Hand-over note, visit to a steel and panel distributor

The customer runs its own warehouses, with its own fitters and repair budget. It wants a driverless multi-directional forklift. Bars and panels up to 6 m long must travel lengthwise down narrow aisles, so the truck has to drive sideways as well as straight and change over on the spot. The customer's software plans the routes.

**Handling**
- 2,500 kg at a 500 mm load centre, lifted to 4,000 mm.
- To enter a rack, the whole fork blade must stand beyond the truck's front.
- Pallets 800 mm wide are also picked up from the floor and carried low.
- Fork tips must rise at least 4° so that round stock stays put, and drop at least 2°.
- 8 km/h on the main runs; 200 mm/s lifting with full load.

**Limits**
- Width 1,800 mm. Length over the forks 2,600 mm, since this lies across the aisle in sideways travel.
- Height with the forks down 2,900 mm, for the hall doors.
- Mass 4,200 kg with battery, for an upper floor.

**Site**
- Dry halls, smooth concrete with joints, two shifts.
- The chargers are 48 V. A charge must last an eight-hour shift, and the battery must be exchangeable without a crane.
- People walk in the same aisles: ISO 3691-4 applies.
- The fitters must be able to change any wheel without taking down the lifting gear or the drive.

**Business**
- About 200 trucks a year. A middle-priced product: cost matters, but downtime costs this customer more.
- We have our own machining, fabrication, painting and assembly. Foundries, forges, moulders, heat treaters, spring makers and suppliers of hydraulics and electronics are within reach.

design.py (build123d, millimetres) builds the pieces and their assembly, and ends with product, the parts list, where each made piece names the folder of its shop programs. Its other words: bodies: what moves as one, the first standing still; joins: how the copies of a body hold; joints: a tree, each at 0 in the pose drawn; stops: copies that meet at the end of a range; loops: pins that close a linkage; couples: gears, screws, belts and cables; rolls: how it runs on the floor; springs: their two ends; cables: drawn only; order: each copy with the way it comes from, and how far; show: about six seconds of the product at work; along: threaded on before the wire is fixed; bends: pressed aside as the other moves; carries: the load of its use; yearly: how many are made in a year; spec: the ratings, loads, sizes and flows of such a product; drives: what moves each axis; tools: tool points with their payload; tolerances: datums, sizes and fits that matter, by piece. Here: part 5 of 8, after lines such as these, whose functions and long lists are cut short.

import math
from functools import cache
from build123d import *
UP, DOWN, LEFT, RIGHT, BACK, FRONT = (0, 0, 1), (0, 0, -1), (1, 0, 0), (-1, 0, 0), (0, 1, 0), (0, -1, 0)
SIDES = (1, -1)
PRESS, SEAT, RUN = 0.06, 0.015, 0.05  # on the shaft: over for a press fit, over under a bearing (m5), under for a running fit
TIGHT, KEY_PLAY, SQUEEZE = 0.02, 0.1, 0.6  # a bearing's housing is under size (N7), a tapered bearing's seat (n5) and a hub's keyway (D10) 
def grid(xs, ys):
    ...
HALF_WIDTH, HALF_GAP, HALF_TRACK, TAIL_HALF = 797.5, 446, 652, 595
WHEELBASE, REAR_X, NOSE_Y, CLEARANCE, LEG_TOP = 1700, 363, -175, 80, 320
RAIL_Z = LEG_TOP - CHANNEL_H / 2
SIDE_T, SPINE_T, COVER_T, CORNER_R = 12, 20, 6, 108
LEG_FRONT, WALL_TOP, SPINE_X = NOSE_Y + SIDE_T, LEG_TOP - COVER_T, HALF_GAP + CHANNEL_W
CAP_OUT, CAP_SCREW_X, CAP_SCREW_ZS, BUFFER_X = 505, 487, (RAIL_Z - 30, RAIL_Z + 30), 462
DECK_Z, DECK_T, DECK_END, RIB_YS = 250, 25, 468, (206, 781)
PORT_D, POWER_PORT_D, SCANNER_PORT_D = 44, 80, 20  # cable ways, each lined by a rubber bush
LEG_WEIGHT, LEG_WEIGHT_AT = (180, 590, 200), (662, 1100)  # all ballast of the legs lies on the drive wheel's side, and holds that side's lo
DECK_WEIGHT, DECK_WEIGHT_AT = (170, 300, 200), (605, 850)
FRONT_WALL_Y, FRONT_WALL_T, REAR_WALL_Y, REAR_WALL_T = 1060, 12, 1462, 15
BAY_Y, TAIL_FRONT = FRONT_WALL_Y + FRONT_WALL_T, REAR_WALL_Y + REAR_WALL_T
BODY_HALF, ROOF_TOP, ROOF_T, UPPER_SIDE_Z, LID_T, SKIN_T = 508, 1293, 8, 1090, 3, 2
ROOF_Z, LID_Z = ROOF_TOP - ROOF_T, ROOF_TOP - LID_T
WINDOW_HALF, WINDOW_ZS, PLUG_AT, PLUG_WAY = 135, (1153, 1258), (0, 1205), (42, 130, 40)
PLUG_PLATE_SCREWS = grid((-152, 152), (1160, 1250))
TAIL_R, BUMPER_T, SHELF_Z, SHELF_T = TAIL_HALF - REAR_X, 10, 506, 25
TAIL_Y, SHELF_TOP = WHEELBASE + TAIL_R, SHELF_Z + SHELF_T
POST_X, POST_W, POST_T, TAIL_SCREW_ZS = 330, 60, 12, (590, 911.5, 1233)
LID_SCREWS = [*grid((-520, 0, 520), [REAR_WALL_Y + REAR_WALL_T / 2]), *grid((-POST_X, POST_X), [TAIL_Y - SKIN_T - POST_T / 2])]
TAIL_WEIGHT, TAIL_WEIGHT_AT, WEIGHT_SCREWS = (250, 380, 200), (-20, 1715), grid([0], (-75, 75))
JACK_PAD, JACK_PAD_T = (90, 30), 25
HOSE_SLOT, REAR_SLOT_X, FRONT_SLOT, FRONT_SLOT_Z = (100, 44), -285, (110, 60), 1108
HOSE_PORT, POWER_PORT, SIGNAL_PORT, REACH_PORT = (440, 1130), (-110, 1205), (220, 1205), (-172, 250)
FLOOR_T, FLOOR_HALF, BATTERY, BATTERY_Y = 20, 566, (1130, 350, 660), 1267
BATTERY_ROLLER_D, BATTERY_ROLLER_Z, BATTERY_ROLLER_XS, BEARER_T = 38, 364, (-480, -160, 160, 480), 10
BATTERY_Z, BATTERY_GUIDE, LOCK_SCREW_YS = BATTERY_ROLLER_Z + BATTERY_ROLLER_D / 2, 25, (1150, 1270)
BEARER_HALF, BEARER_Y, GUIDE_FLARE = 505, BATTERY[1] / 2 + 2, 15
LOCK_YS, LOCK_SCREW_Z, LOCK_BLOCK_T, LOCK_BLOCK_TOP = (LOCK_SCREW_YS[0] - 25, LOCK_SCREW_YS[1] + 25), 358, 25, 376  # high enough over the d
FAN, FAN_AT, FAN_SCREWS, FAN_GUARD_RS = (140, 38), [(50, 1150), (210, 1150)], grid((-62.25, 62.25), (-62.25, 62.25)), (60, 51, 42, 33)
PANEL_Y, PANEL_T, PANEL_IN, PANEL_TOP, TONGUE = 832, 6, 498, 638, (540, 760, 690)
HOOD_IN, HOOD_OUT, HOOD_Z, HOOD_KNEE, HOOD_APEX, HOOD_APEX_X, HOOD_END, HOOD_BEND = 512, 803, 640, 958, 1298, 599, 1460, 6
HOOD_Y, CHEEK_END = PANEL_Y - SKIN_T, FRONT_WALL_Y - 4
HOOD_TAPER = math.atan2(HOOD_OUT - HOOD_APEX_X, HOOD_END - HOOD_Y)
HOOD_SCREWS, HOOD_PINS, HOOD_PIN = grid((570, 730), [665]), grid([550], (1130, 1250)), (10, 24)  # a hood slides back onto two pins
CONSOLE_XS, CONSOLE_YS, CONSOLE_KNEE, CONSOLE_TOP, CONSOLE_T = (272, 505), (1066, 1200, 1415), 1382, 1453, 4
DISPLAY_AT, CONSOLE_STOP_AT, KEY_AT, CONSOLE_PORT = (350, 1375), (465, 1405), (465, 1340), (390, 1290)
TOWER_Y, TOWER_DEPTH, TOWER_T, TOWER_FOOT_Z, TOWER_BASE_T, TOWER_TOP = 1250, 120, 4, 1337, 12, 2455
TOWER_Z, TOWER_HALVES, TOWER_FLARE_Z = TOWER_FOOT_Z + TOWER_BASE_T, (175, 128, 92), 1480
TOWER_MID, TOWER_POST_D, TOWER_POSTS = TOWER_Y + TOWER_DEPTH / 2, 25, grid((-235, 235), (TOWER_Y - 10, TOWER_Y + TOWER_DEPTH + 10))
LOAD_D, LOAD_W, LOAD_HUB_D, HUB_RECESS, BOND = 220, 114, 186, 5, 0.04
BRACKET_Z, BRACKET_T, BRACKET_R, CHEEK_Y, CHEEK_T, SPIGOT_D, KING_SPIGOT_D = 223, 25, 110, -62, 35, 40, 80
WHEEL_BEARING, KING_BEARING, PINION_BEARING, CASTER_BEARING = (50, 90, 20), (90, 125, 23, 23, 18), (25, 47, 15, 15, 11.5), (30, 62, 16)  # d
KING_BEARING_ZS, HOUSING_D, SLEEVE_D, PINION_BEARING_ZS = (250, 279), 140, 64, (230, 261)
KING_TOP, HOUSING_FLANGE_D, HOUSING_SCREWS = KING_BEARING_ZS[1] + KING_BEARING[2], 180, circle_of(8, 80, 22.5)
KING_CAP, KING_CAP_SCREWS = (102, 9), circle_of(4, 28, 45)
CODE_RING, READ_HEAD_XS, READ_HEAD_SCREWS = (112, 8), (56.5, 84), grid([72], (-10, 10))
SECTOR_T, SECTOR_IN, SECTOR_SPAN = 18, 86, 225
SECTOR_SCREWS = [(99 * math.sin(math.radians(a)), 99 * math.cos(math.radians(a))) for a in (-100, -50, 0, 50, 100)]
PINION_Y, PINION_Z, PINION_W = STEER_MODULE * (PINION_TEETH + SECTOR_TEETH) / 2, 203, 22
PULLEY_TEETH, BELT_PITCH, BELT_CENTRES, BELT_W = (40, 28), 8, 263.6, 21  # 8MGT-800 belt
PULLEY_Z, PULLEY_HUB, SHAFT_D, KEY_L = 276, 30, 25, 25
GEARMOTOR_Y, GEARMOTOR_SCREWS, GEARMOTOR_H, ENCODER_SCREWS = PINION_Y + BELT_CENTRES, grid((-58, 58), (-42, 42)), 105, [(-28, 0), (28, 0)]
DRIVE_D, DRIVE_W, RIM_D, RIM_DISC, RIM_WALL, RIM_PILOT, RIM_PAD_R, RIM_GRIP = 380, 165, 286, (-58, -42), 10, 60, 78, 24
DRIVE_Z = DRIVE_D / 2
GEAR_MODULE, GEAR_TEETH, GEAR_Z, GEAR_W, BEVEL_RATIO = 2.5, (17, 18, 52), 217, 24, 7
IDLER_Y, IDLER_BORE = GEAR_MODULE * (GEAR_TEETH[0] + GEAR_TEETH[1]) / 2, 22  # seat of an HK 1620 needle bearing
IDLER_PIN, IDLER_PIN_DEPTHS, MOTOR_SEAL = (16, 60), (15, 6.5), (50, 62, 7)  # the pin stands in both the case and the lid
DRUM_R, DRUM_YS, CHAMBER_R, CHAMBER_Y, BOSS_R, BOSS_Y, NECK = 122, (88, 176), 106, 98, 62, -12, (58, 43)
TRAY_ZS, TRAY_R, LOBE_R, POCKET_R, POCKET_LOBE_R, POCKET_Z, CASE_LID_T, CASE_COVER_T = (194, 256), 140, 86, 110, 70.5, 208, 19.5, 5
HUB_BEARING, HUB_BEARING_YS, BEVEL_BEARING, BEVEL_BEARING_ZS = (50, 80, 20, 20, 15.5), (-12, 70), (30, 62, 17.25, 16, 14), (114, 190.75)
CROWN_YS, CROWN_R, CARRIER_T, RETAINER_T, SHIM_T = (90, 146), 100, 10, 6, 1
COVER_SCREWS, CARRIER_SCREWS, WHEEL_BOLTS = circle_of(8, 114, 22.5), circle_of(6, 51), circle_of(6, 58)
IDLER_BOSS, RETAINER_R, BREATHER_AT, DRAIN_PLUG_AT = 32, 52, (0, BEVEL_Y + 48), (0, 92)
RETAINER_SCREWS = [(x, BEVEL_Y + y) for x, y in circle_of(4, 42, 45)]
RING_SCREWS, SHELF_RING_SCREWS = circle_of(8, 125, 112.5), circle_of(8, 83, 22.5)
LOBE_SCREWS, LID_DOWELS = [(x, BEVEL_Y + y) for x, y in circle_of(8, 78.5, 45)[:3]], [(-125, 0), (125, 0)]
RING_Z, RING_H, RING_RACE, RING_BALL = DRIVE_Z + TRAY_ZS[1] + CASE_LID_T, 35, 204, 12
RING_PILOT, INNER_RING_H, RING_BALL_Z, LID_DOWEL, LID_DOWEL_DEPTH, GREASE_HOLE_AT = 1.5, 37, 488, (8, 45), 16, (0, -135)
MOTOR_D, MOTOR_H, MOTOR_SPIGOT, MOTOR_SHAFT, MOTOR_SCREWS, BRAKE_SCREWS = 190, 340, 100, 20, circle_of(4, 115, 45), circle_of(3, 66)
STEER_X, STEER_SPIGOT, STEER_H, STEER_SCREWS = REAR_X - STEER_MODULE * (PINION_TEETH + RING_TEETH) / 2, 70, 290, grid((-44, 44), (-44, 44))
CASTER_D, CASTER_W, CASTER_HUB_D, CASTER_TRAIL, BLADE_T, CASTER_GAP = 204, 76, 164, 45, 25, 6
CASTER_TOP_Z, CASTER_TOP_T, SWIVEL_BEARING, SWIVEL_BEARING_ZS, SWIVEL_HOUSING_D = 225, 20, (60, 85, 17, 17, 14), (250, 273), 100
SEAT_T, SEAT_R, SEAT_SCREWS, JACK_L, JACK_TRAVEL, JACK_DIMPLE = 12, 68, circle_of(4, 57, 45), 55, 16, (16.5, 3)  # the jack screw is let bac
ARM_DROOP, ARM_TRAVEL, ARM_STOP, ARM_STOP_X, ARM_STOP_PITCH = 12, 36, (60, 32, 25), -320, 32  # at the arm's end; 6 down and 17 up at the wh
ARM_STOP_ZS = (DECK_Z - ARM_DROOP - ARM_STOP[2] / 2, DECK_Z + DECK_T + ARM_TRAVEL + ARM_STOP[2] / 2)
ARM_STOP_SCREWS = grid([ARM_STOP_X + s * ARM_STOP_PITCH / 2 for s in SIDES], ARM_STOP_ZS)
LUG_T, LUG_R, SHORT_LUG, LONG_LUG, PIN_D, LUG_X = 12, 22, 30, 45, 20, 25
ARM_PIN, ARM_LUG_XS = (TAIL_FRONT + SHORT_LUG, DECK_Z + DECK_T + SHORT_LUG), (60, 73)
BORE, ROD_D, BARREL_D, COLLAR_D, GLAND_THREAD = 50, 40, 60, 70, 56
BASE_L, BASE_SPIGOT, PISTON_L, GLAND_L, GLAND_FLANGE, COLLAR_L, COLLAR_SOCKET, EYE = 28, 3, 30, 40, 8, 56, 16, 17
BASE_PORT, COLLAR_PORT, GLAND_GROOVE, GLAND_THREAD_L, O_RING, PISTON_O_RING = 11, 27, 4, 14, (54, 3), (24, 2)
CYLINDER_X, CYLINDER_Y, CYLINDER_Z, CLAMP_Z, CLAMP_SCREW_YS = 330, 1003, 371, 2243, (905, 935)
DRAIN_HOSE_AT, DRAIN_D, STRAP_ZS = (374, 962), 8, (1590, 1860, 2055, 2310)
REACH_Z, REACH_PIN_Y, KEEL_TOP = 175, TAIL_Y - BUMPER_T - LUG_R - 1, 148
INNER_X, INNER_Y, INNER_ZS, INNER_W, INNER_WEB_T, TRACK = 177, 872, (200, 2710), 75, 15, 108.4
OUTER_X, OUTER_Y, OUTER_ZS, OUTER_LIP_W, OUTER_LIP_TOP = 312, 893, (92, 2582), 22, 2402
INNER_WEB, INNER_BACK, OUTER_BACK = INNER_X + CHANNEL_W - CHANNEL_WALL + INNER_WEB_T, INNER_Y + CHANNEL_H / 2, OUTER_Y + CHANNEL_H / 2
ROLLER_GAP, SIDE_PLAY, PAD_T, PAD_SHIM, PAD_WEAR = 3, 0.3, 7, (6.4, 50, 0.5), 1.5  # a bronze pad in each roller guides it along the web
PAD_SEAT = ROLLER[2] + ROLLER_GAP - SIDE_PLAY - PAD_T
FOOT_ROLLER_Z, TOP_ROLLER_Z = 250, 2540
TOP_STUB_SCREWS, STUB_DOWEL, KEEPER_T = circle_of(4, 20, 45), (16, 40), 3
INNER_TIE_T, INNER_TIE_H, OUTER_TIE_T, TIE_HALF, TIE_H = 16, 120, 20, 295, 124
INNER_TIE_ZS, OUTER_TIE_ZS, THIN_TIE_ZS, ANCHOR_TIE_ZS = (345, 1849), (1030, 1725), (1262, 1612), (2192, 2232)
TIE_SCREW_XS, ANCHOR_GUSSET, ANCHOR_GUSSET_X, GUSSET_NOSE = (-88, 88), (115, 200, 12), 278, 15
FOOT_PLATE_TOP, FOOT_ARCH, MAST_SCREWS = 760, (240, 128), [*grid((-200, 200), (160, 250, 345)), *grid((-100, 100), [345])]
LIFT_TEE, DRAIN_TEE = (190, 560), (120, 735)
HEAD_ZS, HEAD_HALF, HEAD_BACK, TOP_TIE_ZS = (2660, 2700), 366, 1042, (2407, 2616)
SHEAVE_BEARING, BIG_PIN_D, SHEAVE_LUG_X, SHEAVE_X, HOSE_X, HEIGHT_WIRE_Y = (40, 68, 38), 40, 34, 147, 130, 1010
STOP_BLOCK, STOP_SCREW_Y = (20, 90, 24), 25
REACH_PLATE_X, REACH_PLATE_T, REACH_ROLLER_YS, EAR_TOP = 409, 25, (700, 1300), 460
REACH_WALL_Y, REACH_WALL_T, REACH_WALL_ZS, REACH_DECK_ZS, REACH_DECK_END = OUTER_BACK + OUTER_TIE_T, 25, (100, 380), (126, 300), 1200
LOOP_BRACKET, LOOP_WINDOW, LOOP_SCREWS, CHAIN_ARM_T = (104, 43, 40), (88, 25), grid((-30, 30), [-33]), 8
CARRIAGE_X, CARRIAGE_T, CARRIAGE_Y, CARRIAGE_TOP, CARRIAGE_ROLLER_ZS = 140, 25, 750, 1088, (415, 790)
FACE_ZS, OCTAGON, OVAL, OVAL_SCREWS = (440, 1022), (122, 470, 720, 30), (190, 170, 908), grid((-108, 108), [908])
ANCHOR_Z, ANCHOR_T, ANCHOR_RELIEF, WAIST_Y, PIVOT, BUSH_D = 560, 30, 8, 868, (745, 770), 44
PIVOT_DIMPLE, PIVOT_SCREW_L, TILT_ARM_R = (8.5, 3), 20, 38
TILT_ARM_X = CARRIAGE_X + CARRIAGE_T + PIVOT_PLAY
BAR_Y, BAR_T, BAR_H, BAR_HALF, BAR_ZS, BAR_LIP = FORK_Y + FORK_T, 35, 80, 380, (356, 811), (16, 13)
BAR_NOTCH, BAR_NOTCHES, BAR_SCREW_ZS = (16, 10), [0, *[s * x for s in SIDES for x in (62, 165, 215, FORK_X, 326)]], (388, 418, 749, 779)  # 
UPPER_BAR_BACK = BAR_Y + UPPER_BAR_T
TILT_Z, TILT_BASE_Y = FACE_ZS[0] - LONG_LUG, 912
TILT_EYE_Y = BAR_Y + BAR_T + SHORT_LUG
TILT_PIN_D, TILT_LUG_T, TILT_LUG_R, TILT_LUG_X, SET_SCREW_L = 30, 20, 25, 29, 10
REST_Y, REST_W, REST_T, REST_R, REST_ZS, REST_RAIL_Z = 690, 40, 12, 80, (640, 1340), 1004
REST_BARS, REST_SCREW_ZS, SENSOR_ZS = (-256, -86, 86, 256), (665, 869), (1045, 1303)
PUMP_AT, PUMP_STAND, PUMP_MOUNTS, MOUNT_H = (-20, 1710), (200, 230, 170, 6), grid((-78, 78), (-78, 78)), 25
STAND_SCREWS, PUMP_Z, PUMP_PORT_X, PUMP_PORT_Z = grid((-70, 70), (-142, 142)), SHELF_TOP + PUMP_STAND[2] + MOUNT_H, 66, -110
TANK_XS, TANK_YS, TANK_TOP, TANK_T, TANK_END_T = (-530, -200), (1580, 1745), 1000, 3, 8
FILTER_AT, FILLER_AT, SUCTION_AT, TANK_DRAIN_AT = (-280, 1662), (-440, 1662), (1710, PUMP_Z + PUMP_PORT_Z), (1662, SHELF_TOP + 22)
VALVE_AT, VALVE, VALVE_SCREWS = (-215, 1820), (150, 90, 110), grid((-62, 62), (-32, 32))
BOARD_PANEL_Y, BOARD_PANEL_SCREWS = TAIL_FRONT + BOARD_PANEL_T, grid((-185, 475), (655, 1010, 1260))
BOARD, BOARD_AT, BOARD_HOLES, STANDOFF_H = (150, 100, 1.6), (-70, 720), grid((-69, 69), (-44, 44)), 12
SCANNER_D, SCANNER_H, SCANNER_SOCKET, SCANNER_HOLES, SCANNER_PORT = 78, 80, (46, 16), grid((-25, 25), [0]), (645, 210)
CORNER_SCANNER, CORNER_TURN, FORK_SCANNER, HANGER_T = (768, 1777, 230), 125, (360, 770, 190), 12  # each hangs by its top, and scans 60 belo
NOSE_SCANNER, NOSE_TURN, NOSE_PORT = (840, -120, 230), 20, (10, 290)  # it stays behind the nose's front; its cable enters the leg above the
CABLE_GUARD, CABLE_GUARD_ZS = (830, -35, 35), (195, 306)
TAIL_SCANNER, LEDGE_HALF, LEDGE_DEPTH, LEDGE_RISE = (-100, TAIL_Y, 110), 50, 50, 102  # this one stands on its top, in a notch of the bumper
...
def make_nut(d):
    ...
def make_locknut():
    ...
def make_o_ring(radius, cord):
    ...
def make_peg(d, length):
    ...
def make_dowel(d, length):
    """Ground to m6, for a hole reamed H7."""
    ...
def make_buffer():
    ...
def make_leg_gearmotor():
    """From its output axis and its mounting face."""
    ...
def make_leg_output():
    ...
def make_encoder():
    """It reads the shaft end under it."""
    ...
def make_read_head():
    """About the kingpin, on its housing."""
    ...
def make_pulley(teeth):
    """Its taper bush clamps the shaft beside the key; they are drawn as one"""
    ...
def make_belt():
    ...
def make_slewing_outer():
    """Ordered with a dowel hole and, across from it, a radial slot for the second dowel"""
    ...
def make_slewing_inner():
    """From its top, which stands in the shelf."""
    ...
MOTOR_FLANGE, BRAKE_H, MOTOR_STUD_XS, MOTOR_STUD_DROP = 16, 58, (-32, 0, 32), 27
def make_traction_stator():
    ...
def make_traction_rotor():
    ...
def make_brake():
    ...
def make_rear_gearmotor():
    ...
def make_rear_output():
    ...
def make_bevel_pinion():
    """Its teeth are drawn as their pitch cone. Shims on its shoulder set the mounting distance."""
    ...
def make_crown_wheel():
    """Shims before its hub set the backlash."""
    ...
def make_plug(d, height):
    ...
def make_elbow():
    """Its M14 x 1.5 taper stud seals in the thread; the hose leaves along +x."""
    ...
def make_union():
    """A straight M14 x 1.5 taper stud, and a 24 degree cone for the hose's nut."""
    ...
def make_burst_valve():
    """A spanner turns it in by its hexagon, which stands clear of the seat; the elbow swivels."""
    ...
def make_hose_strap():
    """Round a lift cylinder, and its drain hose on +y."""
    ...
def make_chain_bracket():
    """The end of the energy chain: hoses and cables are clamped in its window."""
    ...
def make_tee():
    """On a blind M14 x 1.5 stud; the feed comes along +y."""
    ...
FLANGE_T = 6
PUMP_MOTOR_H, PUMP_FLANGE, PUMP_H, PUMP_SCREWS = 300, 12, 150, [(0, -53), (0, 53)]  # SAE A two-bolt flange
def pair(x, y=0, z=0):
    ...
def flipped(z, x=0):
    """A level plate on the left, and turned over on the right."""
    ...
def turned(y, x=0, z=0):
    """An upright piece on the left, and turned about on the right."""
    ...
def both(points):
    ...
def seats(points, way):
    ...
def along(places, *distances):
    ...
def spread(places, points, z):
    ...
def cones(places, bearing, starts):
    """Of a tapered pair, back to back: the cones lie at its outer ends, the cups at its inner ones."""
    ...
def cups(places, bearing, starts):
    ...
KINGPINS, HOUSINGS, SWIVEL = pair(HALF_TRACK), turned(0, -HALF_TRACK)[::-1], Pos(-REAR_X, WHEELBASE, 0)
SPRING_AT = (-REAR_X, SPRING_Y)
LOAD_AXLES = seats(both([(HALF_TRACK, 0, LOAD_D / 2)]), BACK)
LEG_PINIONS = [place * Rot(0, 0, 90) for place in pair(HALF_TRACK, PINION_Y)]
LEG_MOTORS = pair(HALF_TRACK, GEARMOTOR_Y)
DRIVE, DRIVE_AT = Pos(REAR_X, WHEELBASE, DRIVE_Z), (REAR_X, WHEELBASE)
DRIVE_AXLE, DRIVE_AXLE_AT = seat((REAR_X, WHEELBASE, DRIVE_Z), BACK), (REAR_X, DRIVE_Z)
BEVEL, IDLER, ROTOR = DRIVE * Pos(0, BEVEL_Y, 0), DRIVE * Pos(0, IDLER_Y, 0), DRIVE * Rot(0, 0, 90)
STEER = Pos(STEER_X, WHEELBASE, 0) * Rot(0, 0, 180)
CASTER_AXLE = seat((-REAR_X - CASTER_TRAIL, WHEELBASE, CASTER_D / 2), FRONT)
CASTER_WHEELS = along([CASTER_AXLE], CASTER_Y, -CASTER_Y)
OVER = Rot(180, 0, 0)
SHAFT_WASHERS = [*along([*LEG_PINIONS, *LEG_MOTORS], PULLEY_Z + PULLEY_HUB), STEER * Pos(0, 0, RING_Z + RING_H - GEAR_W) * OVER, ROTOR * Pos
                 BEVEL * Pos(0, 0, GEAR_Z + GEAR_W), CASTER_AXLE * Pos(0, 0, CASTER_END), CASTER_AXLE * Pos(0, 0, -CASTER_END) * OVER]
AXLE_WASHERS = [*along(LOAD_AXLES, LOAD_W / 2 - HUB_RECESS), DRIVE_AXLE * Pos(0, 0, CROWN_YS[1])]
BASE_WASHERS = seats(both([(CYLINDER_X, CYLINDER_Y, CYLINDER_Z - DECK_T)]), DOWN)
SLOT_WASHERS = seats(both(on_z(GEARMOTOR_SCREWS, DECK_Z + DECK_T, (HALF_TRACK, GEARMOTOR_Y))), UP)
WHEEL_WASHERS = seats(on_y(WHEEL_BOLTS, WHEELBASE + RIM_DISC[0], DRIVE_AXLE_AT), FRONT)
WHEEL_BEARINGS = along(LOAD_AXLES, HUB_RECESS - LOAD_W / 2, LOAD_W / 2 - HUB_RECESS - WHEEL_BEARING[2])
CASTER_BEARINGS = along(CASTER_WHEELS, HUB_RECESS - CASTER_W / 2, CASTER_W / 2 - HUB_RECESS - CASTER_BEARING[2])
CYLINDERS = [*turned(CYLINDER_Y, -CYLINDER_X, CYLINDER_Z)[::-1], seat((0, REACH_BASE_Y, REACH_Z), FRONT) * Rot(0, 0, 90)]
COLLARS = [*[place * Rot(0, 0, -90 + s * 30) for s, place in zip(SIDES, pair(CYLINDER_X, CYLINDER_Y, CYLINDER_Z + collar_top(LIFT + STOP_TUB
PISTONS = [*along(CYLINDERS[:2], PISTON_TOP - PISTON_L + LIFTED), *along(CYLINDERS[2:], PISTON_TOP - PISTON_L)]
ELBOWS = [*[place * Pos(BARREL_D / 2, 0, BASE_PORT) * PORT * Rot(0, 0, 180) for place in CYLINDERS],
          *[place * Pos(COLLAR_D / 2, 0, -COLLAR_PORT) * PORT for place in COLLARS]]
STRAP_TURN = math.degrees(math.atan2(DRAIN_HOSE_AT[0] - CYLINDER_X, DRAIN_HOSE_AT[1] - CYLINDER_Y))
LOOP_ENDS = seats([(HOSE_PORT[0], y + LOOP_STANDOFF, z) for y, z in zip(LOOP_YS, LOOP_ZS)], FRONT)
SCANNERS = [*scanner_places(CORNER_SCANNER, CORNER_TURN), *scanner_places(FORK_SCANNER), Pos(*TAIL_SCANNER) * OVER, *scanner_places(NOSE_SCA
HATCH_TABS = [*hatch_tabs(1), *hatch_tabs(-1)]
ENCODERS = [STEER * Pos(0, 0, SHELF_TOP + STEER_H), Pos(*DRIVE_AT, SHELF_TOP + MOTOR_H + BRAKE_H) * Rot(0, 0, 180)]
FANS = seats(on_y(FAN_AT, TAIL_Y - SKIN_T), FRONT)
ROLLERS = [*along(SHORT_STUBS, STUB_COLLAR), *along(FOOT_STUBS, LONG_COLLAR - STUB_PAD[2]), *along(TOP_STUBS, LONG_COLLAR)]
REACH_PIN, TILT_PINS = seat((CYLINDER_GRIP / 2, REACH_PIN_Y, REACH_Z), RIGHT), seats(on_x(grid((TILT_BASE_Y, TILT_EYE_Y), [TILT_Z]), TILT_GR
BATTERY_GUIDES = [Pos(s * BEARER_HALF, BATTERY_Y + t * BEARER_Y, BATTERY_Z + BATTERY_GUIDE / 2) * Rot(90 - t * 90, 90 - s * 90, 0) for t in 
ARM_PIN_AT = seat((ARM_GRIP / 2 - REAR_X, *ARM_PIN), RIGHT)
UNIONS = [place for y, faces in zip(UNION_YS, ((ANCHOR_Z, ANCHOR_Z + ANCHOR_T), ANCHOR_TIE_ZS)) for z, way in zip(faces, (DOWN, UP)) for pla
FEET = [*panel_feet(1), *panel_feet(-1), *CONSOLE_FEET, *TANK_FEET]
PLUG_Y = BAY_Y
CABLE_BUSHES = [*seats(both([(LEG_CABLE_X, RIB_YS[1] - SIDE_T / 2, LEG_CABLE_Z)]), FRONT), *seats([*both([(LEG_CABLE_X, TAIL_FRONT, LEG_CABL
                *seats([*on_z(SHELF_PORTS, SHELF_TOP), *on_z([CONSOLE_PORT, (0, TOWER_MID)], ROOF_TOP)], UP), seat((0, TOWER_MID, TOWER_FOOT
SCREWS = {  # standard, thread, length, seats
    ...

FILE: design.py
    "Foot screw": ("ISO4017", 6, 16, seats([foot_hole(p) for p in FEET], UP)),
    "Hood screw": ("ISO7380", 6, 8, seats(both(on_y(HOOD_SCREWS, HOOD_Y)), FRONT)),
    "Tail screw": ("ISO7380", 6, 12, [*[p for s in SIDES for p in seats(on_x(grid([LID_SCREWS[0][1]], TAIL_SCREW_ZS), s * TAIL_HALF), (s, 0, 0))],
                                      *seats(both(on_y(grid((POST_X - 16, POST_X + 16), TAIL_SCREW_ZS), TAIL_Y)), BACK),
                                      *seats(on_z(LID_SCREWS, ROOF_TOP), UP)]),
    "Tower screw": ("ISO4762", 8, 65, seats(on_z(TOWER_POSTS, TOWER_Z), UP)),
    "Axle screw": ("ISO10642", 12, 30, along(AXLE_WASHERS, AXLE_WASHER_T)),
    "Base screw": ("ISO10642", 12, 25, along(BASE_WASHERS, AXLE_WASHER_T)),
    "Sector screw": ("ISO10642", 8, 40, spread(KINGPINS, SECTOR_SCREWS, BRACKET_Z + BRACKET_T)),
    "Housing screw": ("ISO4017", 10, 45, spread(HOUSINGS, HOUSING_SCREWS, KING_TOP)),
    "Kingpin screw": ("ISO10642", 10, 25, spread(KINGPINS, KING_CAP_SCREWS, KING_TOP + KING_CAP[1])),
    "Read head screw": ("ISO10642", 4, 16, spread(HOUSINGS, READ_HEAD_SCREWS, KING_TOP + CODE_RING[1] + 1)),
    "Gearmotor screw": ("ISO4017", 10, 45, along(SLOT_WASHERS, SLOT_WASHER[2])),
    "Encoder screw": ("ISO4762", 4, 12, spread(ENCODERS, ENCODER_SCREWS, 4)),
    "Washer screw": ("ISO10642", 8, 20, along(SHAFT_WASHERS, SHAFT_WASHER_T)),
    "Lobe screw": ("ISO10642", 8, 35, seats(on_z(LOBE_SCREWS, RING_Z, DRIVE_AT), UP)),
    "Case cover screw": ("ISO10642", 6, 16, seats(on_y(COVER_SCREWS, WHEELBASE + DRUM_YS[1] + CASE_COVER_T, DRIVE_AXLE_AT), BACK)),
    "Carrier screw": ("ISO10642", 8, 25, seats(on_y(CARRIER_SCREWS, WHEELBASE + BOSS_Y - CARRIER_T, DRIVE_AXLE_AT), FRONT)),
    "Wheel bolt": ("ISO4017", 16, 35, along(WHEEL_WASHERS, WHEEL_WASHER[2])),
    "Retainer screw": ("ISO10642", 6, 16, seats(on_z(RETAINER_SCREWS, DRIVE_Z + POCKET_Z + RETAINER_T, DRIVE_AT), UP)),
    "Motor screw": ("ISO4762", 10, 35, seats(on_z(MOTOR_SCREWS, SHELF_TOP + MOTOR_FLANGE, DRIVE_AT), UP)),
    "Brake screw": ("ISO4762", 8, 70, seats(on_z(BRAKE_SCREWS, SHELF_TOP + MOTOR_H + BRAKE_H, DRIVE_AT), UP)),
    "Ring screw": ("ISO4762", 12, 65, seats(on_z(RING_SCREWS[1:-1], RING_Z + RING_H - 13, DRIVE_AT), UP)),
    "Short ring screw": ("ISO4762", 12, 40, seats(on_z([RING_SCREWS[0], RING_SCREWS[-1]], RING_Z + RING_H - 13, DRIVE_AT), UP)),
    "Shelf screw": ("ISO10642", 12, 45, seats(on_z(SHELF_RING_SCREWS, SHELF_TOP, DRIVE_AT), UP)),
    "Steering screw": ("ISO4762", 8, 30, seats(on_z(STEER_SCREWS, SHELF_TOP + 12, (STEER_X, WHEELBASE)), UP)),
    "Seat screw": ("ISO4762", 10, 35, seats([p for z in (SPRING_Z, SHELF_TOP + SEAT_T) for p in on_z(SEAT_SCREWS, z, SPRING_AT)], UP)),
    "Jack screw": ("ISO4017", 16, JACK_L, [Pos(*SPRING_AT, SPRING_TOP + SEAT_T - JACK_DIMPLE[1] + JACK_L)]),
    "Arm stop screw": ("ISO10642", 10, 25, seats(on_y(ARM_STOP_SCREWS, TAIL_Y), BACK)),
    "Piston screw": ("ISO4762", 16, 55, along([p * Pos(0, 0, PISTON_L) * OVER for p in PISTONS], PISTON_WEB)),
    "Head screw": ("ISO4017", 16, 70, seats(both([(CYLINDER_X, CYLINDER_Y, HEAD_ZS[1])]), UP)),
    "Rod screw": ("ISO4762", 16, 50, seats([(0, OUTER_BACK, REACH_Z)], FRONT)),
    "Clamp screw": ("ISO4762", 8, 30, [p for s in SIDES for p in seats(on_x(grid(CLAMP_SCREW_YS, [CLAMP_Z]), s * (OUTER_X + 16)), (s, 0, 0))]),
    "Mast screw": ("ISO4762", 16, 45, seats(on_y(MAST_SCREWS, REACH_WALL_Y + REACH_WALL_T), BACK)),
    "Stub screw": ("ISO4762", 12, 40, [p for s in SIDES for p in seats(on_x(TOP_STUB_SCREWS, s * (OUTER_X + KEEPER_T), (INNER_Y, TOP_ROLLER_Z)), (s, 0, 0))]),
    "Tie screw": ("ISO4762", 8, 12, seats(on_z(grid(TIE_SCREW_XS, [INNER_BACK + INNER_TIE_T / 2]), INNER_TIE_ZS[1] + INNER_TIE_H), UP)),
    "Guard screw": ("ISO7380", 6, 12, seats(on_y(grid(GUARD_SCREW_XS, [HEAD_ZS[0] + 20]), INNER_BACK - CONSOLE_T), FRONT)),
    "Stop screw": ("ISO4762", 10, 30, [p for z in STOP_ZS for s in SIDES for p in seats(on_x(grid((-STOP_SCREW_Y, STOP_SCREW_Y), [z]), s * STOP_X, (INNER_Y, 0)), (-s, 0, 0))]),
    "Pad screw": ("ISO10642", 6, 16, along(ROLLERS, PAD_SEAT + PAD_T - PAD_WEAR)),
    "Bracket screw": ("ISO4762", 6, 16, spread(LOOP_ENDS, LOOP_SCREWS, FLANGE_T)),
    "Set screw": ("ISO4026", 8, SET_SCREW_L, seats([(s * TILT_LUG_X, y, TILT_Z - (TILT_PIN_D - RUN) / 2 - SET_SCREW_L) for y in (TILT_BASE_Y, TILT_EYE_Y) for s in SIDES], DOWN)),
    "Pivot set screw": ("ISO4026", 8, PIVOT_SCREW_L, seats(both([(TILT_ARM_X + CARRIAGE_T / 2, PIVOT[0], PIVOT[1] + BIG_PIN_D / 2 - PIVOT_DIMPLE[1] + PIVOT_SCREW_L)]), UP)),
    "Oval screw": ("ISO7380", 6, 16, seats(on_y(OVAL_SCREWS, CARRIAGE_Y + OUTER_TIE_T + PANEL_T), BACK)),
    "Bar screw": ("ISO10642", 10, 35, [p for s in SIDES for p in seats(on_x(grid([BAR_Y + BAR_T / 2], BAR_SCREW_ZS), s * REST_IN), (s, 0, 0))]),
    "Backrest screw": ("ISO4017", 12, 30, [p for s in SIDES for p in seats(on_x(grid([REST_Y], REST_SCREW_ZS), s * (REST_IN + REST_T)), (s, 0, 0))]),
    "Sensor screw": ("ISO4762", 4, 20, seats([(REST_BARS[3] - REST_T / 2, REST_Y, z + s * SENSOR_SCREW_Z) for z in SENSOR_ZS for s in SIDES], RIGHT)),
    "Stand screw": ("ISO4762", 8, 20, seats(on_z(STAND_SCREWS, SHELF_TOP + PUMP_STAND[3], PUMP_AT), UP)),
    "Mount screw": ("ISO4762", 8, 20, seats(on_z(PUMP_MOUNTS, PUMP_Z + PUMP_FLANGE, PUMP_AT), UP)),
    "Pump screw": ("ISO4762", 10, 25, seats(on_z(PUMP_SCREWS, PUMP_Z - PUMP_FLANGE, PUMP_AT), DOWN)),
    "Valve screw": ("ISO4762", 8, 30, seats(on_z(VALVE_SCREWS, SHELF_TOP + 14, VALVE_AT), UP)),
    "Filter screw": ("ISO4762", 8, 16, seats(on_z(FILTER_SCREWS, TANK_TOP + 8, FILTER_AT), UP)),
    "Lock screw": ("ISO4017", 10, 30, [p for s in SIDES for p in seats(on_x(grid(LOCK_SCREW_YS, [LOCK_SCREW_Z]), s * (FLOOR_HALF + SIDE_T)), (s, 0, 0))]),
    "Plug plate screw": ("ISO7380", 6, 16, seats(on_y(PLUG_PLATE_SCREWS, PLUG_Y + PANEL_T), BACK)),
    "Panel screw": ("ISO4762", 8, 20, seats(on_y(BOARD_PANEL_SCREWS, BOARD_PANEL_Y), BACK)),
    "Box screw": ("ISO4762", 5, 12, seats(on_y(BOX_SCREWS, BOARD_PANEL_Y + FLANGE_T), BACK)),
    "Board screw": ("ISO4762", 3, 8, seats(on_y(STANDOFFS, BOARD_PANEL_Y + STANDOFF_H + BOARD[2]), BACK)),
    "Device screw": ("ISO4762", 5, 12, [*seats(on_z(LIDAR_SCREWS, TOWER_TOP + ROOF_T + FLANGE_T, (0, TOWER_MID)), UP),
                                        *seats(on_y(fixings(WIRE_ENCODER, [REACH_ENCODER_AT]), REAR_WALL_Y - FLANGE_T), FRONT),
                                        *seats(on_y(fixings(WIRE_ENCODER, [HEIGHT_ENCODER_AT]), REACH_WALL_Y + FLANGE_T), BACK),
                                        *seats(on_y(grid([0], (-40, 40)), PLUG_Y - FLANGE_T, PLUG_AT), FRONT),
                                        *seats(on_y(BAR_FIXINGS, UPPER_BAR_BACK + FLANGE_T), BACK)]),
    "Scanner screw": ("ISO4762", 5, 20, spread(SCANNERS, SCANNER_HOLES, HANGER_T)),
    "Fan screw": ("ISO7380", 4, 12, spread([p * OVER for p in FANS], FAN_SCREWS, SKIN_T)),
    "Display screw": ("ISO4762", 4, 10, seats(on_y(DISPLAY_SCREWS, CONSOLE_YS[2] + FLANGE_T, DISPLAY_AT), BACK)),
}


def screws(name):
    *size, places = SCREWS[name]
    return [place * make_screw(*size) for place in places]


if __name__ == "__main__":
    assembly = Compound(children=[
        # chassis
        *[seat((s * SPINE_X, LEG_FRONT, RAIL_Z), BACK) * Rot(0, 0, 90 - s * 90) * make_reach_rail() for s in SIDES],  # Reach rail
        *[p * make_leg_spine() for p in pair(SPINE_X + SPINE_T / 2)],  # Leg spine
        Pos() * make_left_leg_side(),  # Left leg side-1
        Pos() * make_right_leg_side(),  # Right leg side-1
        Pos() * make_left_nose(),  # Left nose-1
        Pos() * make_right_nose(),  # Right nose-1
        *[p * make_leg_deck() for p in flipped(DECK_Z + DECK_T / 2, HALF_TRACK)],  # Leg deck
        *[p * make_leg_floor() for p in flipped(CLEARANCE + SIDE_T / 2)],  # Leg floor
        *[p * make_splash_rib() for p in turned(RIB_YS[0])],  # Splash rib
        *[p * make_leg_rib() for p in turned(RIB_YS[1])],  # Leg rib
        *[p * make_rear_deck() for p in flipped(LEG_TOP - COVER_T / 2)],  # Rear deck
        Pos(0, FRONT_WALL_Y + FRONT_WALL_T / 2, 0) * make_front_wall(),  # Front wall-1
        seat((HOSE_PORT[0], FRONT_WALL_Y, FRONT_SLOT_Z), BACK) * make_hose_grommet(FRONT_SLOT, FRONT_WALL_T),  # Hose grommet-1
        Pos(0, REAR_WALL_Y + REAR_WALL_T / 2, 0) * make_rear_wall(),  # Rear wall-1
        seat((REAR_SLOT_X, REAR_WALL_Y, HOSE_PORT[1]), BACK) * make_hose_grommet(HOSE_SLOT, REAR_WALL_T),  # Rear hose grommet-1
        *[p * make_cable_bush(PORT_D, SHELF_T) for p in CABLE_BUSHES],  # Cable bush
        seat((POWER_PORT[0], BOARD_PANEL_Y, POWER_PORT[1]), BACK) * make_cable_bush(POWER_PORT_D, SHELF_T),  # Power bush-1
        *[p * make_cable_bush(SCANNER_PORT_D, SIDE_T) for p in seats(both(on_y([SCANNER_PORT], REAR_WALL_Y + SIDE_T)), BACK)],  # Scanner bush
        *[seat((s * HALF_WIDTH, *NOSE_PORT), (s, 0, 0)) * make_cable_bush(SCANNER_PORT_D, SIDE_T) for s in SIDES],  # Scanner bush
        Pos(0, 0, LEG_TOP + FLOOR_T / 2) * make_battery_floor(),  # Battery floor-1
        *[p * make_lock_block() for p in pair(FLOOR_HALF - LOCK_BLOCK_T / 2)],  # Lock block
        *[Pos(0, BATTERY_Y + s * (BEARER_Y + BEARER_T / 2), 0) * make_roller_bearer() for s in SIDES],  # Roller bearer
        *[p * make_battery_guide() for p in BATTERY_GUIDES],  # Battery guide
        *[p * make_upper_side() for p in pair(BODY_HALF - ROOF_T / 2)],  # Upper side
        Pos(0, 0, ROOF_Z) * make_roof(),  # Roof-1
        Pos() * make_bumper(),  # Bumper-1
        *[p * make_hatch_tab() for p in HATCH_TABS],  # Hatch tab
        Pos() * make_drive_hatch(),  # Drive hatch-1
        Pos() * make_caster_hatch(),  # Caster hatch-1
        *screws("Hatch screw"),  # Hatch screw
        *[p * make_jack_pad() for p in flipped(CLEARANCE + JACK_PAD_T / 2)],  # Jack pad
        *[p * make_scanner_ledge() for p in along(SCANNERS[4:5], 0, -LEDGE_RISE)],  # Scanner ledge
        *[p * make_corner_hanger() for p in flipped(CORNER_SCANNER[2] + HANGER_T / 2)],  # Corner hanger
        *[p * make_nose_hanger() for p in flipped(NOSE_SCANNER[2] + HANGER_T / 2)],  # Nose hanger
        *[p * make_cable_guard() for p in flipped(sum(CABLE_GUARD_ZS) / 2)],  # Cable guard
        Pos(0, 0, SHELF_Z) * make_drive_shelf(),  # Drive shelf-1
        *[p * make_tail_post() for p in pair(POST_X, TAIL_Y - SKIN_T - POST_T / 2)],  # Tail post
        *[p * make_cylinder_keel() for p in pair(LUG_X)],  # Cylinder keel
        *[seat((s * ARM_LUG_XS[1] - REAR_X, TAIL_FRONT, ARM_PIN[1]), BACK) * make_short_lug() for s in SIDES],  # Short lug
        *[Pos(s * ARM_LUG_XS[0] - REAR_X, ARM_PIN[0], DECK_Z + DECK_T) * make_short_lug() for s in SIDES],  # Short lug
        Pos(*LEG_WEIGHT_AT, CLEARANCE + SIDE_T) * make_leg_weight(),  # Leg counterweight-1
        seat((*DECK_WEIGHT_AT, LEG_TOP + DECK_WEIGHT[1] / 2), BACK) * make_deck_weight(),  # Deck counterweight-1
        Pos(*TAIL_WEIGHT_AT, SHELF_Z) * OVER * make_tail_weight(),  # Tail counterweight-1
        *screws("Tail weight screw"),  # Tail weight screw

        Pos(0, NOSE_Y + SIDE_T / 2, 0) * make_left_rail_cap(),  # Left rail cap-1
        Pos(0, NOSE_Y + SIDE_T / 2, 0) * make_right_rail_cap(),  # Right rail cap-1
        *screws("Cap screw"),  # Cap screw
        *screws("Cap plug screw"),  # Cap plug screw
        *[p * make_buffer() for p in seats(both([(BUFFER_X, LEG_FRONT, RAIL_Z)]), BACK)],  # Reach buffer
        # covers
        Pos(0, 0, WALL_TOP) * make_left_leg_cover(),  # Left leg cover-1
        Pos(0, 0, WALL_TOP) * make_right_leg_cover(),  # Right leg cover-1
        *screws("Leg cover screw"),  # Leg cover screw
        Pos() * make_left_side_panel(),  # Left side panel-1
        Pos() * make_right_side_panel(),  # Right side panel-1
        *[p * make_panel_cheek() for p in pair(PANEL_IN + PANEL_T / 2)],  # Panel cheek
        *[p * make_foot() for p in FEET],  # Foot
        *screws("Foot screw"),  # Foot screw
        Pos() * make_left_hood_face(),  # Left hood face-1
        Pos() * make_right_hood_face(),  # Right hood face-1
        *[Pos(s * HOOD_OUT, HOOD_Y, 0) * Rot(0, 0, s * math.degrees(HOOD_TAPER)) * Pos(-s * SKIN_T / 2, 0, 0) * make_hood_side() for s in SIDES],  # Hood side
        *[p * make_hood_cheek() for p in pair(HOOD_IN + SKIN_T / 2)],  # Hood cheek
        *[p * make_hood_back() for p in turned(REAR_WALL_Y - PANEL_T / 2)],  # Hood back
        *screws("Hood screw"),  # Hood screw
        *[p * make_peg(*HOOD_PIN) for p in seats(both(on_y(HOOD_PINS, TAIL_FRONT)), FRONT)],  # Hood pin
        Pos() * make_left_tail_panel(),  # Left tail panel-1
        Pos() * make_right_tail_panel(),  # Right tail panel-1
        Pos(0, TAIL_Y - SKIN_T / 2, 0) * make_rear_door(),  # Rear door-1
        Pos(0, 0, LID_Z) * make_tail_lid(),  # Tail lid-1
        *screws("Tail screw"),  # Tail screw
        Pos() * make_console(),  # Console-1
        *[Pos(x + s * CONSOLE_T / 2, 0, 0) * make_console_side() for x, s in zip(CONSOLE_XS, SIDES)],  # Console side
        Pos(0, 0, TOWER_FOOT_Z) * make_tower_base(),  # Tower base-1
        *[Pos(0, TOWER_MID + s * (TOWER_DEPTH - TOWER_T) / 2, 0) * make_tower_face() for s in SIDES],  # Tower face
        *[p * make_tower_web() for p in pair(TOWER_HALVES[2] - 8)],  # Tower web
        Pos(0, TOWER_MID, TOWER_TOP) * make_tower_top(),  # Tower top-1
        *[Pos(x, y, ROOF_TOP) * make_tower_post() for x, y in TOWER_POSTS],  # Tower post
        *screws("Tower screw"),  # Tower screw
        # load wheels
        *[p * make_bracket_top() for p in along(KINGPINS, BRACKET_Z)],  # Bracket top
        *[p * make_bracket_cheek() for p in seats(both([(HALF_TRACK, CHEEK_Y, LOAD_D / 2)]), FRONT)],  # Bracket cheek
        *[p * make_kingpin() for p in along(KINGPINS, BRACKET_Z + BRACKET_T)],  # Kingpin
        *[p * make_kingpin_housing() for p in along(HOUSINGS, DECK_Z)],  # Kingpin housing
        *screws("Housing screw"),  # Housing screw
        *[p * make_cone(KING_BEARING) for p in cones(KINGPINS, KING_BEARING, KING_BEARING_ZS)],  # Kingpin bearing cone
        *[p * make_cup(KING_BEARING) for p in cups(KINGPINS, KING_BEARING, KING_BEARING_ZS)],  # Kingpin bearing cup
        *[p * make_kingpin_spacer() for p in along(KINGPINS, KING_BEARING_ZS[0] + KING_BEARING[3])],  # Kingpin spacer
        *[p * make_kingpin_cap() for p in along(KINGPINS, KING_TOP)],  # Kingpin cap
        *screws("Kingpin screw"),  # Kingpin screw
        *[p * make_ring(KING_CAP[0], *CODE_RING) for p in along(KINGPINS, KING_TOP + 0.5)],  # Code ring
        *[p * make_read_head() for p in along(HOUSINGS, KING_TOP)],  # Read head
        *screws("Read head screw"),  # Read head screw
        *[p * make_stub_axle() for p in along(LOAD_AXLES, CHEEK_Y)],  # Stub axle
        *[p * make_cheek_spacer() for p in along(LOAD_AXLES, CHEEK_Y)],  # Cheek spacer
        *[p * make_wheel_spacer() for p in along(WHEEL_BEARINGS[::2], WHEEL_BEARING[2])],  # Wheel spacer
        *[p * make_load_hub() for p in LOAD_AXLES],  # Load wheel hub
        *[p * make_tyre(LOAD_HUB_D, LOAD_D, LOAD_W) for p in LOAD_AXLES],  # Load tyre
        *[p * make_inner(WHEEL_BEARING) for p in WHEEL_BEARINGS],  # Wheel bearing inner
        *[p * make_outer(WHEEL_BEARING) for p in WHEEL_BEARINGS],  # Wheel bearing outer
        *[p * make_axle_washer() for p in AXLE_WASHERS],  # Axle washer
        *screws("Axle screw"),  # Axle screw
        *[p * make_sector() for p in along(KINGPINS, BRACKET_Z - SECTOR_T)],  # Sector gear
        *screws("Sector screw"),  # Sector screw
        *[p * make_leg_pinion() for p in along(LEG_PINIONS, PINION_Z)],  # Leg pinion
        *[p * make_key(SHAFT_D, KEY_L) for p in along(LEG_PINIONS, PINION_Z + PINION_KEY_Z)],  # Pinion key
        *[p * make_pinion_sleeve() for p in along(LEG_PINIONS, DECK_Z + DECK_T)],  # Pinion sleeve
        *[p * make_cone(PINION_BEARING) for p in cones(LEG_PINIONS, PINION_BEARING, PINION_BEARING_ZS)],  # Pinion bearing cone
        *[p * make_cup(PINION_BEARING) for p in cups(LEG_PINIONS, PINION_BEARING, PINION_BEARING_ZS)],  # Pinion bearing cup
        *[p * make_pinion_spacer() for p in along(LEG_PINIONS, PINION_BEARING_ZS[0] + PINION_BEARING[3])],  # Pinion spacer
        *[p * make_pulley(PULLEY_TEETH[0]) for p in along(LEG_PINIONS, PULLEY_Z)],  # Large pulley
        *[p * make_pulley(PULLEY_TEETH[1]) for p in along(LEG_MOTORS, PULLEY_Z)],  # Small pulley
        *[p * make_belt() for p in pair(HALF_TRACK, PINION_Y, PULLEY_Z + 4.5)],  # Timing belt
        *[p * make_leg_gearmotor() for p in along(LEG_MOTORS, DECK_Z)],  # Leg gearmotor
        *[p * make_leg_output() for p in along(LEG_MOTORS, DECK_Z)],  # Leg gearmotor output
        *[p * make_ring(*SLOT_WASHER) for p in SLOT_WASHERS],  # Gearmotor washer
        *screws("Gearmotor screw"),  # Gearmotor screw
        ENCODERS[0] * make_encoder(),  # Steering encoder-1
        ENCODERS[1] * make_encoder(),  # Speed encoder-1
        *screws("Encoder screw"),  # Encoder screw
        *[p * make_shaft_washer() for p in SHAFT_WASHERS],  # Shaft washer
        *screws("Washer screw"),  # Washer screw
        # drive unit
        DRIVE * make_gear_case(),  # Gear case-1
        DRIVE * Pos(0, 0, TRAY_ZS[1]) * make_case_lid(),  # Case lid-1
        *[p * make_peg(*LID_DOWEL) for p in seats(on_z(LID_DOWELS, DRIVE_Z + TRAY_ZS[1] - 14, DRIVE_AT), UP)],  # Lid dowel
        *screws("Lobe screw"),  # Lobe screw
        DRIVE * Pos(0, 0, TRAY_ZS[1] + 6) * make_lip_seal(*MOTOR_SEAL),  # Motor seal-1
        DRIVE * Pos(*BREATHER_AT, TRAY_ZS[1] + CASE_LID_T) * make_plug(14, 14),  # Breather plug-1
        DRIVE_AXLE * Pos(0, 0, DRUM_YS[1]) * make_case_cover(),  # Case cover-1
        *screws("Case cover screw"),  # Case cover screw
        DRIVE_AXLE * Pos(*DRAIN_PLUG_AT, DRUM_YS[1] + CASE_COVER_T) * make_plug(14, 8),  # Oil plug-1
        *[p * make_cone(HUB_BEARING) for p in cones([DRIVE_AXLE], HUB_BEARING, HUB_BEARING_YS)],  # Hub bearing cone
        *[p * make_cup(HUB_BEARING) for p in cups([DRIVE_AXLE], HUB_BEARING, HUB_BEARING_YS)],  # Hub bearing cup
        DRIVE_AXLE * Pos(0, 0, HUB_BEARING_YS[0] + HUB_BEARING[2]) * make_hub_spacer(),  # Hub spacer-1
        DRIVE_AXLE * Pos(0, 0, HUB_BEARING_YS[0] + HUB_BEARING[3]) * make_hub_cone_spacer(),  # Hub cone spacer-1
        DRIVE_AXLE * Pos(0, 0, BOSS_Y) * OVER * make_seal_carrier(),  # Seal carrier-1
        *screws("Carrier screw"),  # Carrier screw
        DRIVE_AXLE * Pos(0, 0, BOSS_Y - CARRIER_T) * make_lip_seal(60, 80, 8),  # Hub seal-1
        DRIVE_AXLE * make_wheel_shaft(),  # Wheel shaft-1
        DRIVE_AXLE * Pos(0, 0, CROWN_YS[0]) * make_ring(HUB_BEARING[0] + 0.1, 62, SHIM_T),  # Crown shim-1
        DRIVE_AXLE * make_crown_wheel(),  # Crown wheel-1
        DRIVE_AXLE * make_drive_rim(),  # Drive rim-1
        DRIVE_AXLE * make_tyre(RIM_D, DRIVE_D, DRIVE_W),  # Drive tyre-1
        *[p * make_ring(*WHEEL_WASHER) for p in WHEEL_WASHERS],  # Wheel washer
        *screws("Wheel bolt"),  # Wheel bolt
        BEVEL * make_bevel_pinion(),  # Bevel pinion-1
        BEVEL * Pos(0, 0, BEVEL_BEARING_ZS[0] - SHIM_T) * make_ring(BEVEL_BEARING[0] + 0.1, 42, SHIM_T),  # Pinion shim-1
        *[p * make_cone(BEVEL_BEARING) for p in cones([BEVEL], BEVEL_BEARING, BEVEL_BEARING_ZS)],  # Bevel bearing cone
        *[p * make_cup(BEVEL_BEARING) for p in cups([BEVEL], BEVEL_BEARING, BEVEL_BEARING_ZS)],  # Bevel bearing cup
        BEVEL * Pos(0, 0, BEVEL_BEARING_ZS[0] + BEVEL_BEARING[2]) * make_bevel_spacer(),  # Bevel spacer-1
        BEVEL * Pos(0, 0, BEVEL_BEARING_ZS[0] + BEVEL_BEARING[3]) * make_bevel_cone_spacer(),  # Bevel cone spacer-1
        BEVEL * Pos(0, 0, POCKET_Z) * make_bearing_retainer(),  # Bearing retainer-1
        *screws("Retainer screw"),  # Retainer screw
        BEVEL * Pos(0, 0, GEAR_Z) * make_spur_wheel(),  # Spur wheel-1
        IDLER * Pos(0, 0, GEAR_Z) * Rot(0, 0, 90 + 180 / GEAR_TEETH[1]) * make_idler(),  # Idler gear-1
        IDLER * Pos(0, 0, GEAR_Z + 2) * make_ring(IDLER_PIN[0] + RUN, IDLER_BORE, 20),  # Needle bearing-1
        IDLER * Pos(0, 0, GEAR_Z - IDLER_PIN_DEPTHS[0]) * make_dowel(*IDLER_PIN),  # Idler pin-1
        IDLER * Pos(0, 0, GEAR_Z + GEAR_W + 0.5) * make_idler_spacer(),  # Idler spacer-1
        ROTOR * Pos(0, 0, GEAR_Z) * make_motor_pinion(),  # Motor pinion-1
        ROTOR * Pos(0, 0, SHELF_TOP - DRIVE_Z) * make_traction_rotor(),  # Traction rotor-1
        Pos(*DRIVE_AT, SHELF_TOP) * make_traction_stator(),  # Traction motor-1
        *screws("Motor screw"),  # Motor screw
        Pos(*DRIVE_AT, SHELF_TOP + MOTOR_H) * make_brake(),  # Brake-1
        *screws("Brake screw"),  # Brake screw
        Pos(*DRIVE_AT, RING_Z) * make_slewing_outer(),  # Slewing ring gear-1
        Pos(*DRIVE_AT, SHELF_Z + RING_PILOT) * make_slewing_inner(),  # Slewing ring inner-1
        *screws("Ring screw"),  # Ring screw
        *screws("Short ring screw"),  # Short ring screw
        *screws("Shelf screw"),  # Shelf screw
        Pos(STEER_X, WHEELBASE, SHELF_TOP) * make_rear_gearmotor(),  # Rear gearmotor-1
        STEER * Pos(0, 0, SHELF_TOP) * make_rear_output(),  # Rear gearmotor output-1
        STEER * Pos(0, 0, RING_Z + RING_H - GEAR_W) * make_steering_pinion(),  # Steering pinion-1
        *screws("Steering screw"),  # Steering screw
        # caster
        SWIVEL * Pos(0, 0, DECK_Z) * make_caster_arm(),  # Caster arm-1
        SWIVEL * Pos(0, 0, DECK_Z) * make_caster_housing(),  # Caster housing-1
        *[p * make_cone(SWIVEL_BEARING) for p in cones([SWIVEL], SWIVEL_BEARING, SWIVEL_BEARING_ZS)],  # Swivel bearing cone
        *[p * make_cup(SWIVEL_BEARING) for p in cups([SWIVEL], SWIVEL_BEARING, SWIVEL_BEARING_ZS)],  # Swivel bearing cup
        SWIVEL * Pos(0, 0, SWIVEL_NUT_Z) * make_locknut(),  # Kingpin locknut-1
        SWIVEL * Pos(0, 0, CASTER_TOP_Z + CASTER_TOP_T) * make_caster_kingpin(),  # Caster kingpin-1
        SWIVEL * Pos(0, 0, CASTER_TOP_Z) * make_caster_top(),  # Caster top-1
        CASTER_AXLE * make_caster_blade(),  # Caster blade-1
        CASTER_AXLE * make_caster_axle(),  # Caster axle-1
        *[p * make_caster_spacer() for p in along([CASTER_AXLE], BLADE_T / 2, -BLADE_T / 2 - CASTER_GAP - HUB_RECESS)],  # Caster spacer
        *[p * make_caster_wheel_spacer() for p in along(CASTER_BEARINGS[::2], CASTER_BEARING[2])],  # Caster wheel spacer
        *[p * make_caster_hub() for p in CASTER_WHEELS],  # Caster hub
        *[p * make_tyre(CASTER_HUB_D, CASTER_D, CASTER_W) for p in CASTER_WHEELS],  # Caster tyre
        *[p * make_inner(CASTER_BEARING) for p in CASTER_BEARINGS],  # Caster bearing inner
        *[p * make_outer(CASTER_BEARING) for p in CASTER_BEARINGS],  # Caster bearing outer
        Pos(*SPRING_AT, SPRING_Z) * make_spring_seat(),  # Spring seat-1
        Pos(*SPRING_AT, SPRING_Z) * make_caster_spring(),  # Caster spring-1
        Pos(*SPRING_AT, SPRING_TOP) * OVER * make_spring_cup(),  # Spring cup-1
        Pos(*SPRING_AT, SHELF_TOP) * make_spring_cover(),  # Spring cover-1
        *screws("Seat screw"),  # Seat screw
        *screws("Jack screw"),  # Jack screw
        Pos(*SPRING_AT, SHELF_TOP + SEAT_T) * make_nut(16),  # Jack nut-1
        *[Pos(ARM_STOP_X, TAIL_Y - BUMPER_T, z) * make_arm_stop() for z in ARM_STOP_ZS],  # Arm stop
        *screws("Arm stop screw"),  # Arm stop screw
        ARM_PIN_AT * make_arm_pin(),  # Arm pin-1
        # cylinders: left lift, right lift, reach
        *[p * make_lift_base() for p in CYLINDERS[:2]],  # Lift cylinder base
        *[p * make_base_washer() for p in BASE_WASHERS],  # Base washer
        *screws("Base screw"),  # Base screw
        CYLINDERS[2] * make_reach_base(),  # Reach cylinder base-1
        *[p * make_lift_barrel() for p in along(CYLINDERS[:2], BASE_L)],  # Lift cylinder barrel
        CYLINDERS[2] * Pos(0, 0, BASE_L) * make_reach_barrel(),  # Reach cylinder barrel-1
        *[p * make_cylinder_collar() for p in COLLARS],  # Cylinder collar
        *[p * make_gland() for p in COLLARS],  # Gland
        *[p * make_o_ring(O_RING[0] / 2 + 0.4 * O_RING[1], O_RING[1]) for p in along(COLLARS, -GLAND_GROOVE / 2)],  # Gland O-ring
        *[p * make_lip_seal(ROD_D, 48, 6.5) for p in along(COLLARS, -8.8)],  # Rod seal
        *[p * make_lip_seal(ROD_D, 48, 7) for p in along(COLLARS, 3)],  # Wiper
        *[p * make_piston() for p in PISTONS],  # Piston
        *[p * make_ring(PISTON_SEAL_D, BORE + 2 * SQUEEZE, 7.5) for p in along(PISTONS, PISTON_SEAL[0] + 0.25)],  # Piston seal
        *[p * make_ring(GUIDE_RING[0], BORE - 2 * RUN, GUIDE_RING[1] - 0.2) for p in along(PISTONS, *[z + 0.1 for z in GUIDE_ZS])],  # Guide ring
        *[p * make_o_ring(PISTON_O_RING[0] / 2 + 0.4 * PISTON_O_RING[1], PISTON_O_RING[1]) for p in along(PISTONS, PISTON_L + 0.4 * PISTON_O_RING[1])],  # Piston O-ring
        *screws("Piston screw"),  # Piston screw
        *[p * make_lift_rod() for p in along(PISTONS[:2], PISTON_L)],  # Lift cylinder rod
        *[p * make_stop_tube() for p in along(PISTONS[:2], PISTON_L)],  # Stop tube
        PISTONS[2] * Pos(0, 0, PISTON_L) * make_reach_rod(),  # Reach cylinder rod-1
        *screws("Head screw"),  # Head screw
        *screws("Rod screw"),  # Rod screw
        *[p * make_burst_valve() for p in ELBOWS[:2]],  # Burst valve
        *[p * make_elbow() for p in ELBOWS[2:]],  # Hose elbow
        *[p * make_union() for p in UNIONS],  # Hose union
        *[p * Rot(0, 0, 180) * make_tee() for p in seats(on_y([LIFT_TEE, DRAIN_TEE], REACH_WALL_Y), BACK)],  # Hose tee
        *[Pos(s * CYLINDER_X, CYLINDER_Y, z) * Rot(0, 0, -s * STRAP_TURN) * make_hose_strap() for s in SIDES for z in STRAP_ZS],  # Hose strap
        *[p * make_chain_bracket() for p in LOOP_ENDS],  # Chain bracket
        *screws("Bracket screw"),  # Bracket screw
        *[Pos(0, CYLINDER_Y, 0) * p * make_cylinder_clamp() for p in flipped(CLAMP_Z, CYLINDER_X)],  # Cylinder clamp
        *screws("Clamp screw"),  # Clamp screw
        REACH_PIN * make_cylinder_pin(),  # Cylinder pin-1
        *[p * make_circlip(PIN_D) for p in (REACH_PIN * Pos(0, 0, CYLINDER_GRIP + 0.35), ARM_PIN_AT * Pos(0, 0, ARM_GRIP + 0.35))],  # Small circlip
        # reach carriage
        *[p * make_reach_plate() for p in pair(REACH_PLATE_X + REACH_PLATE_T / 2)],  # Reach plate
        Pos(0, REACH_WALL_Y + REACH_WALL_T / 2, 0) * make_reach_wall(),  # Reach wall-1
        *[Pos(0, 0, z) * make_reach_deck() for z in REACH_DECK_ZS],  # Reach deck
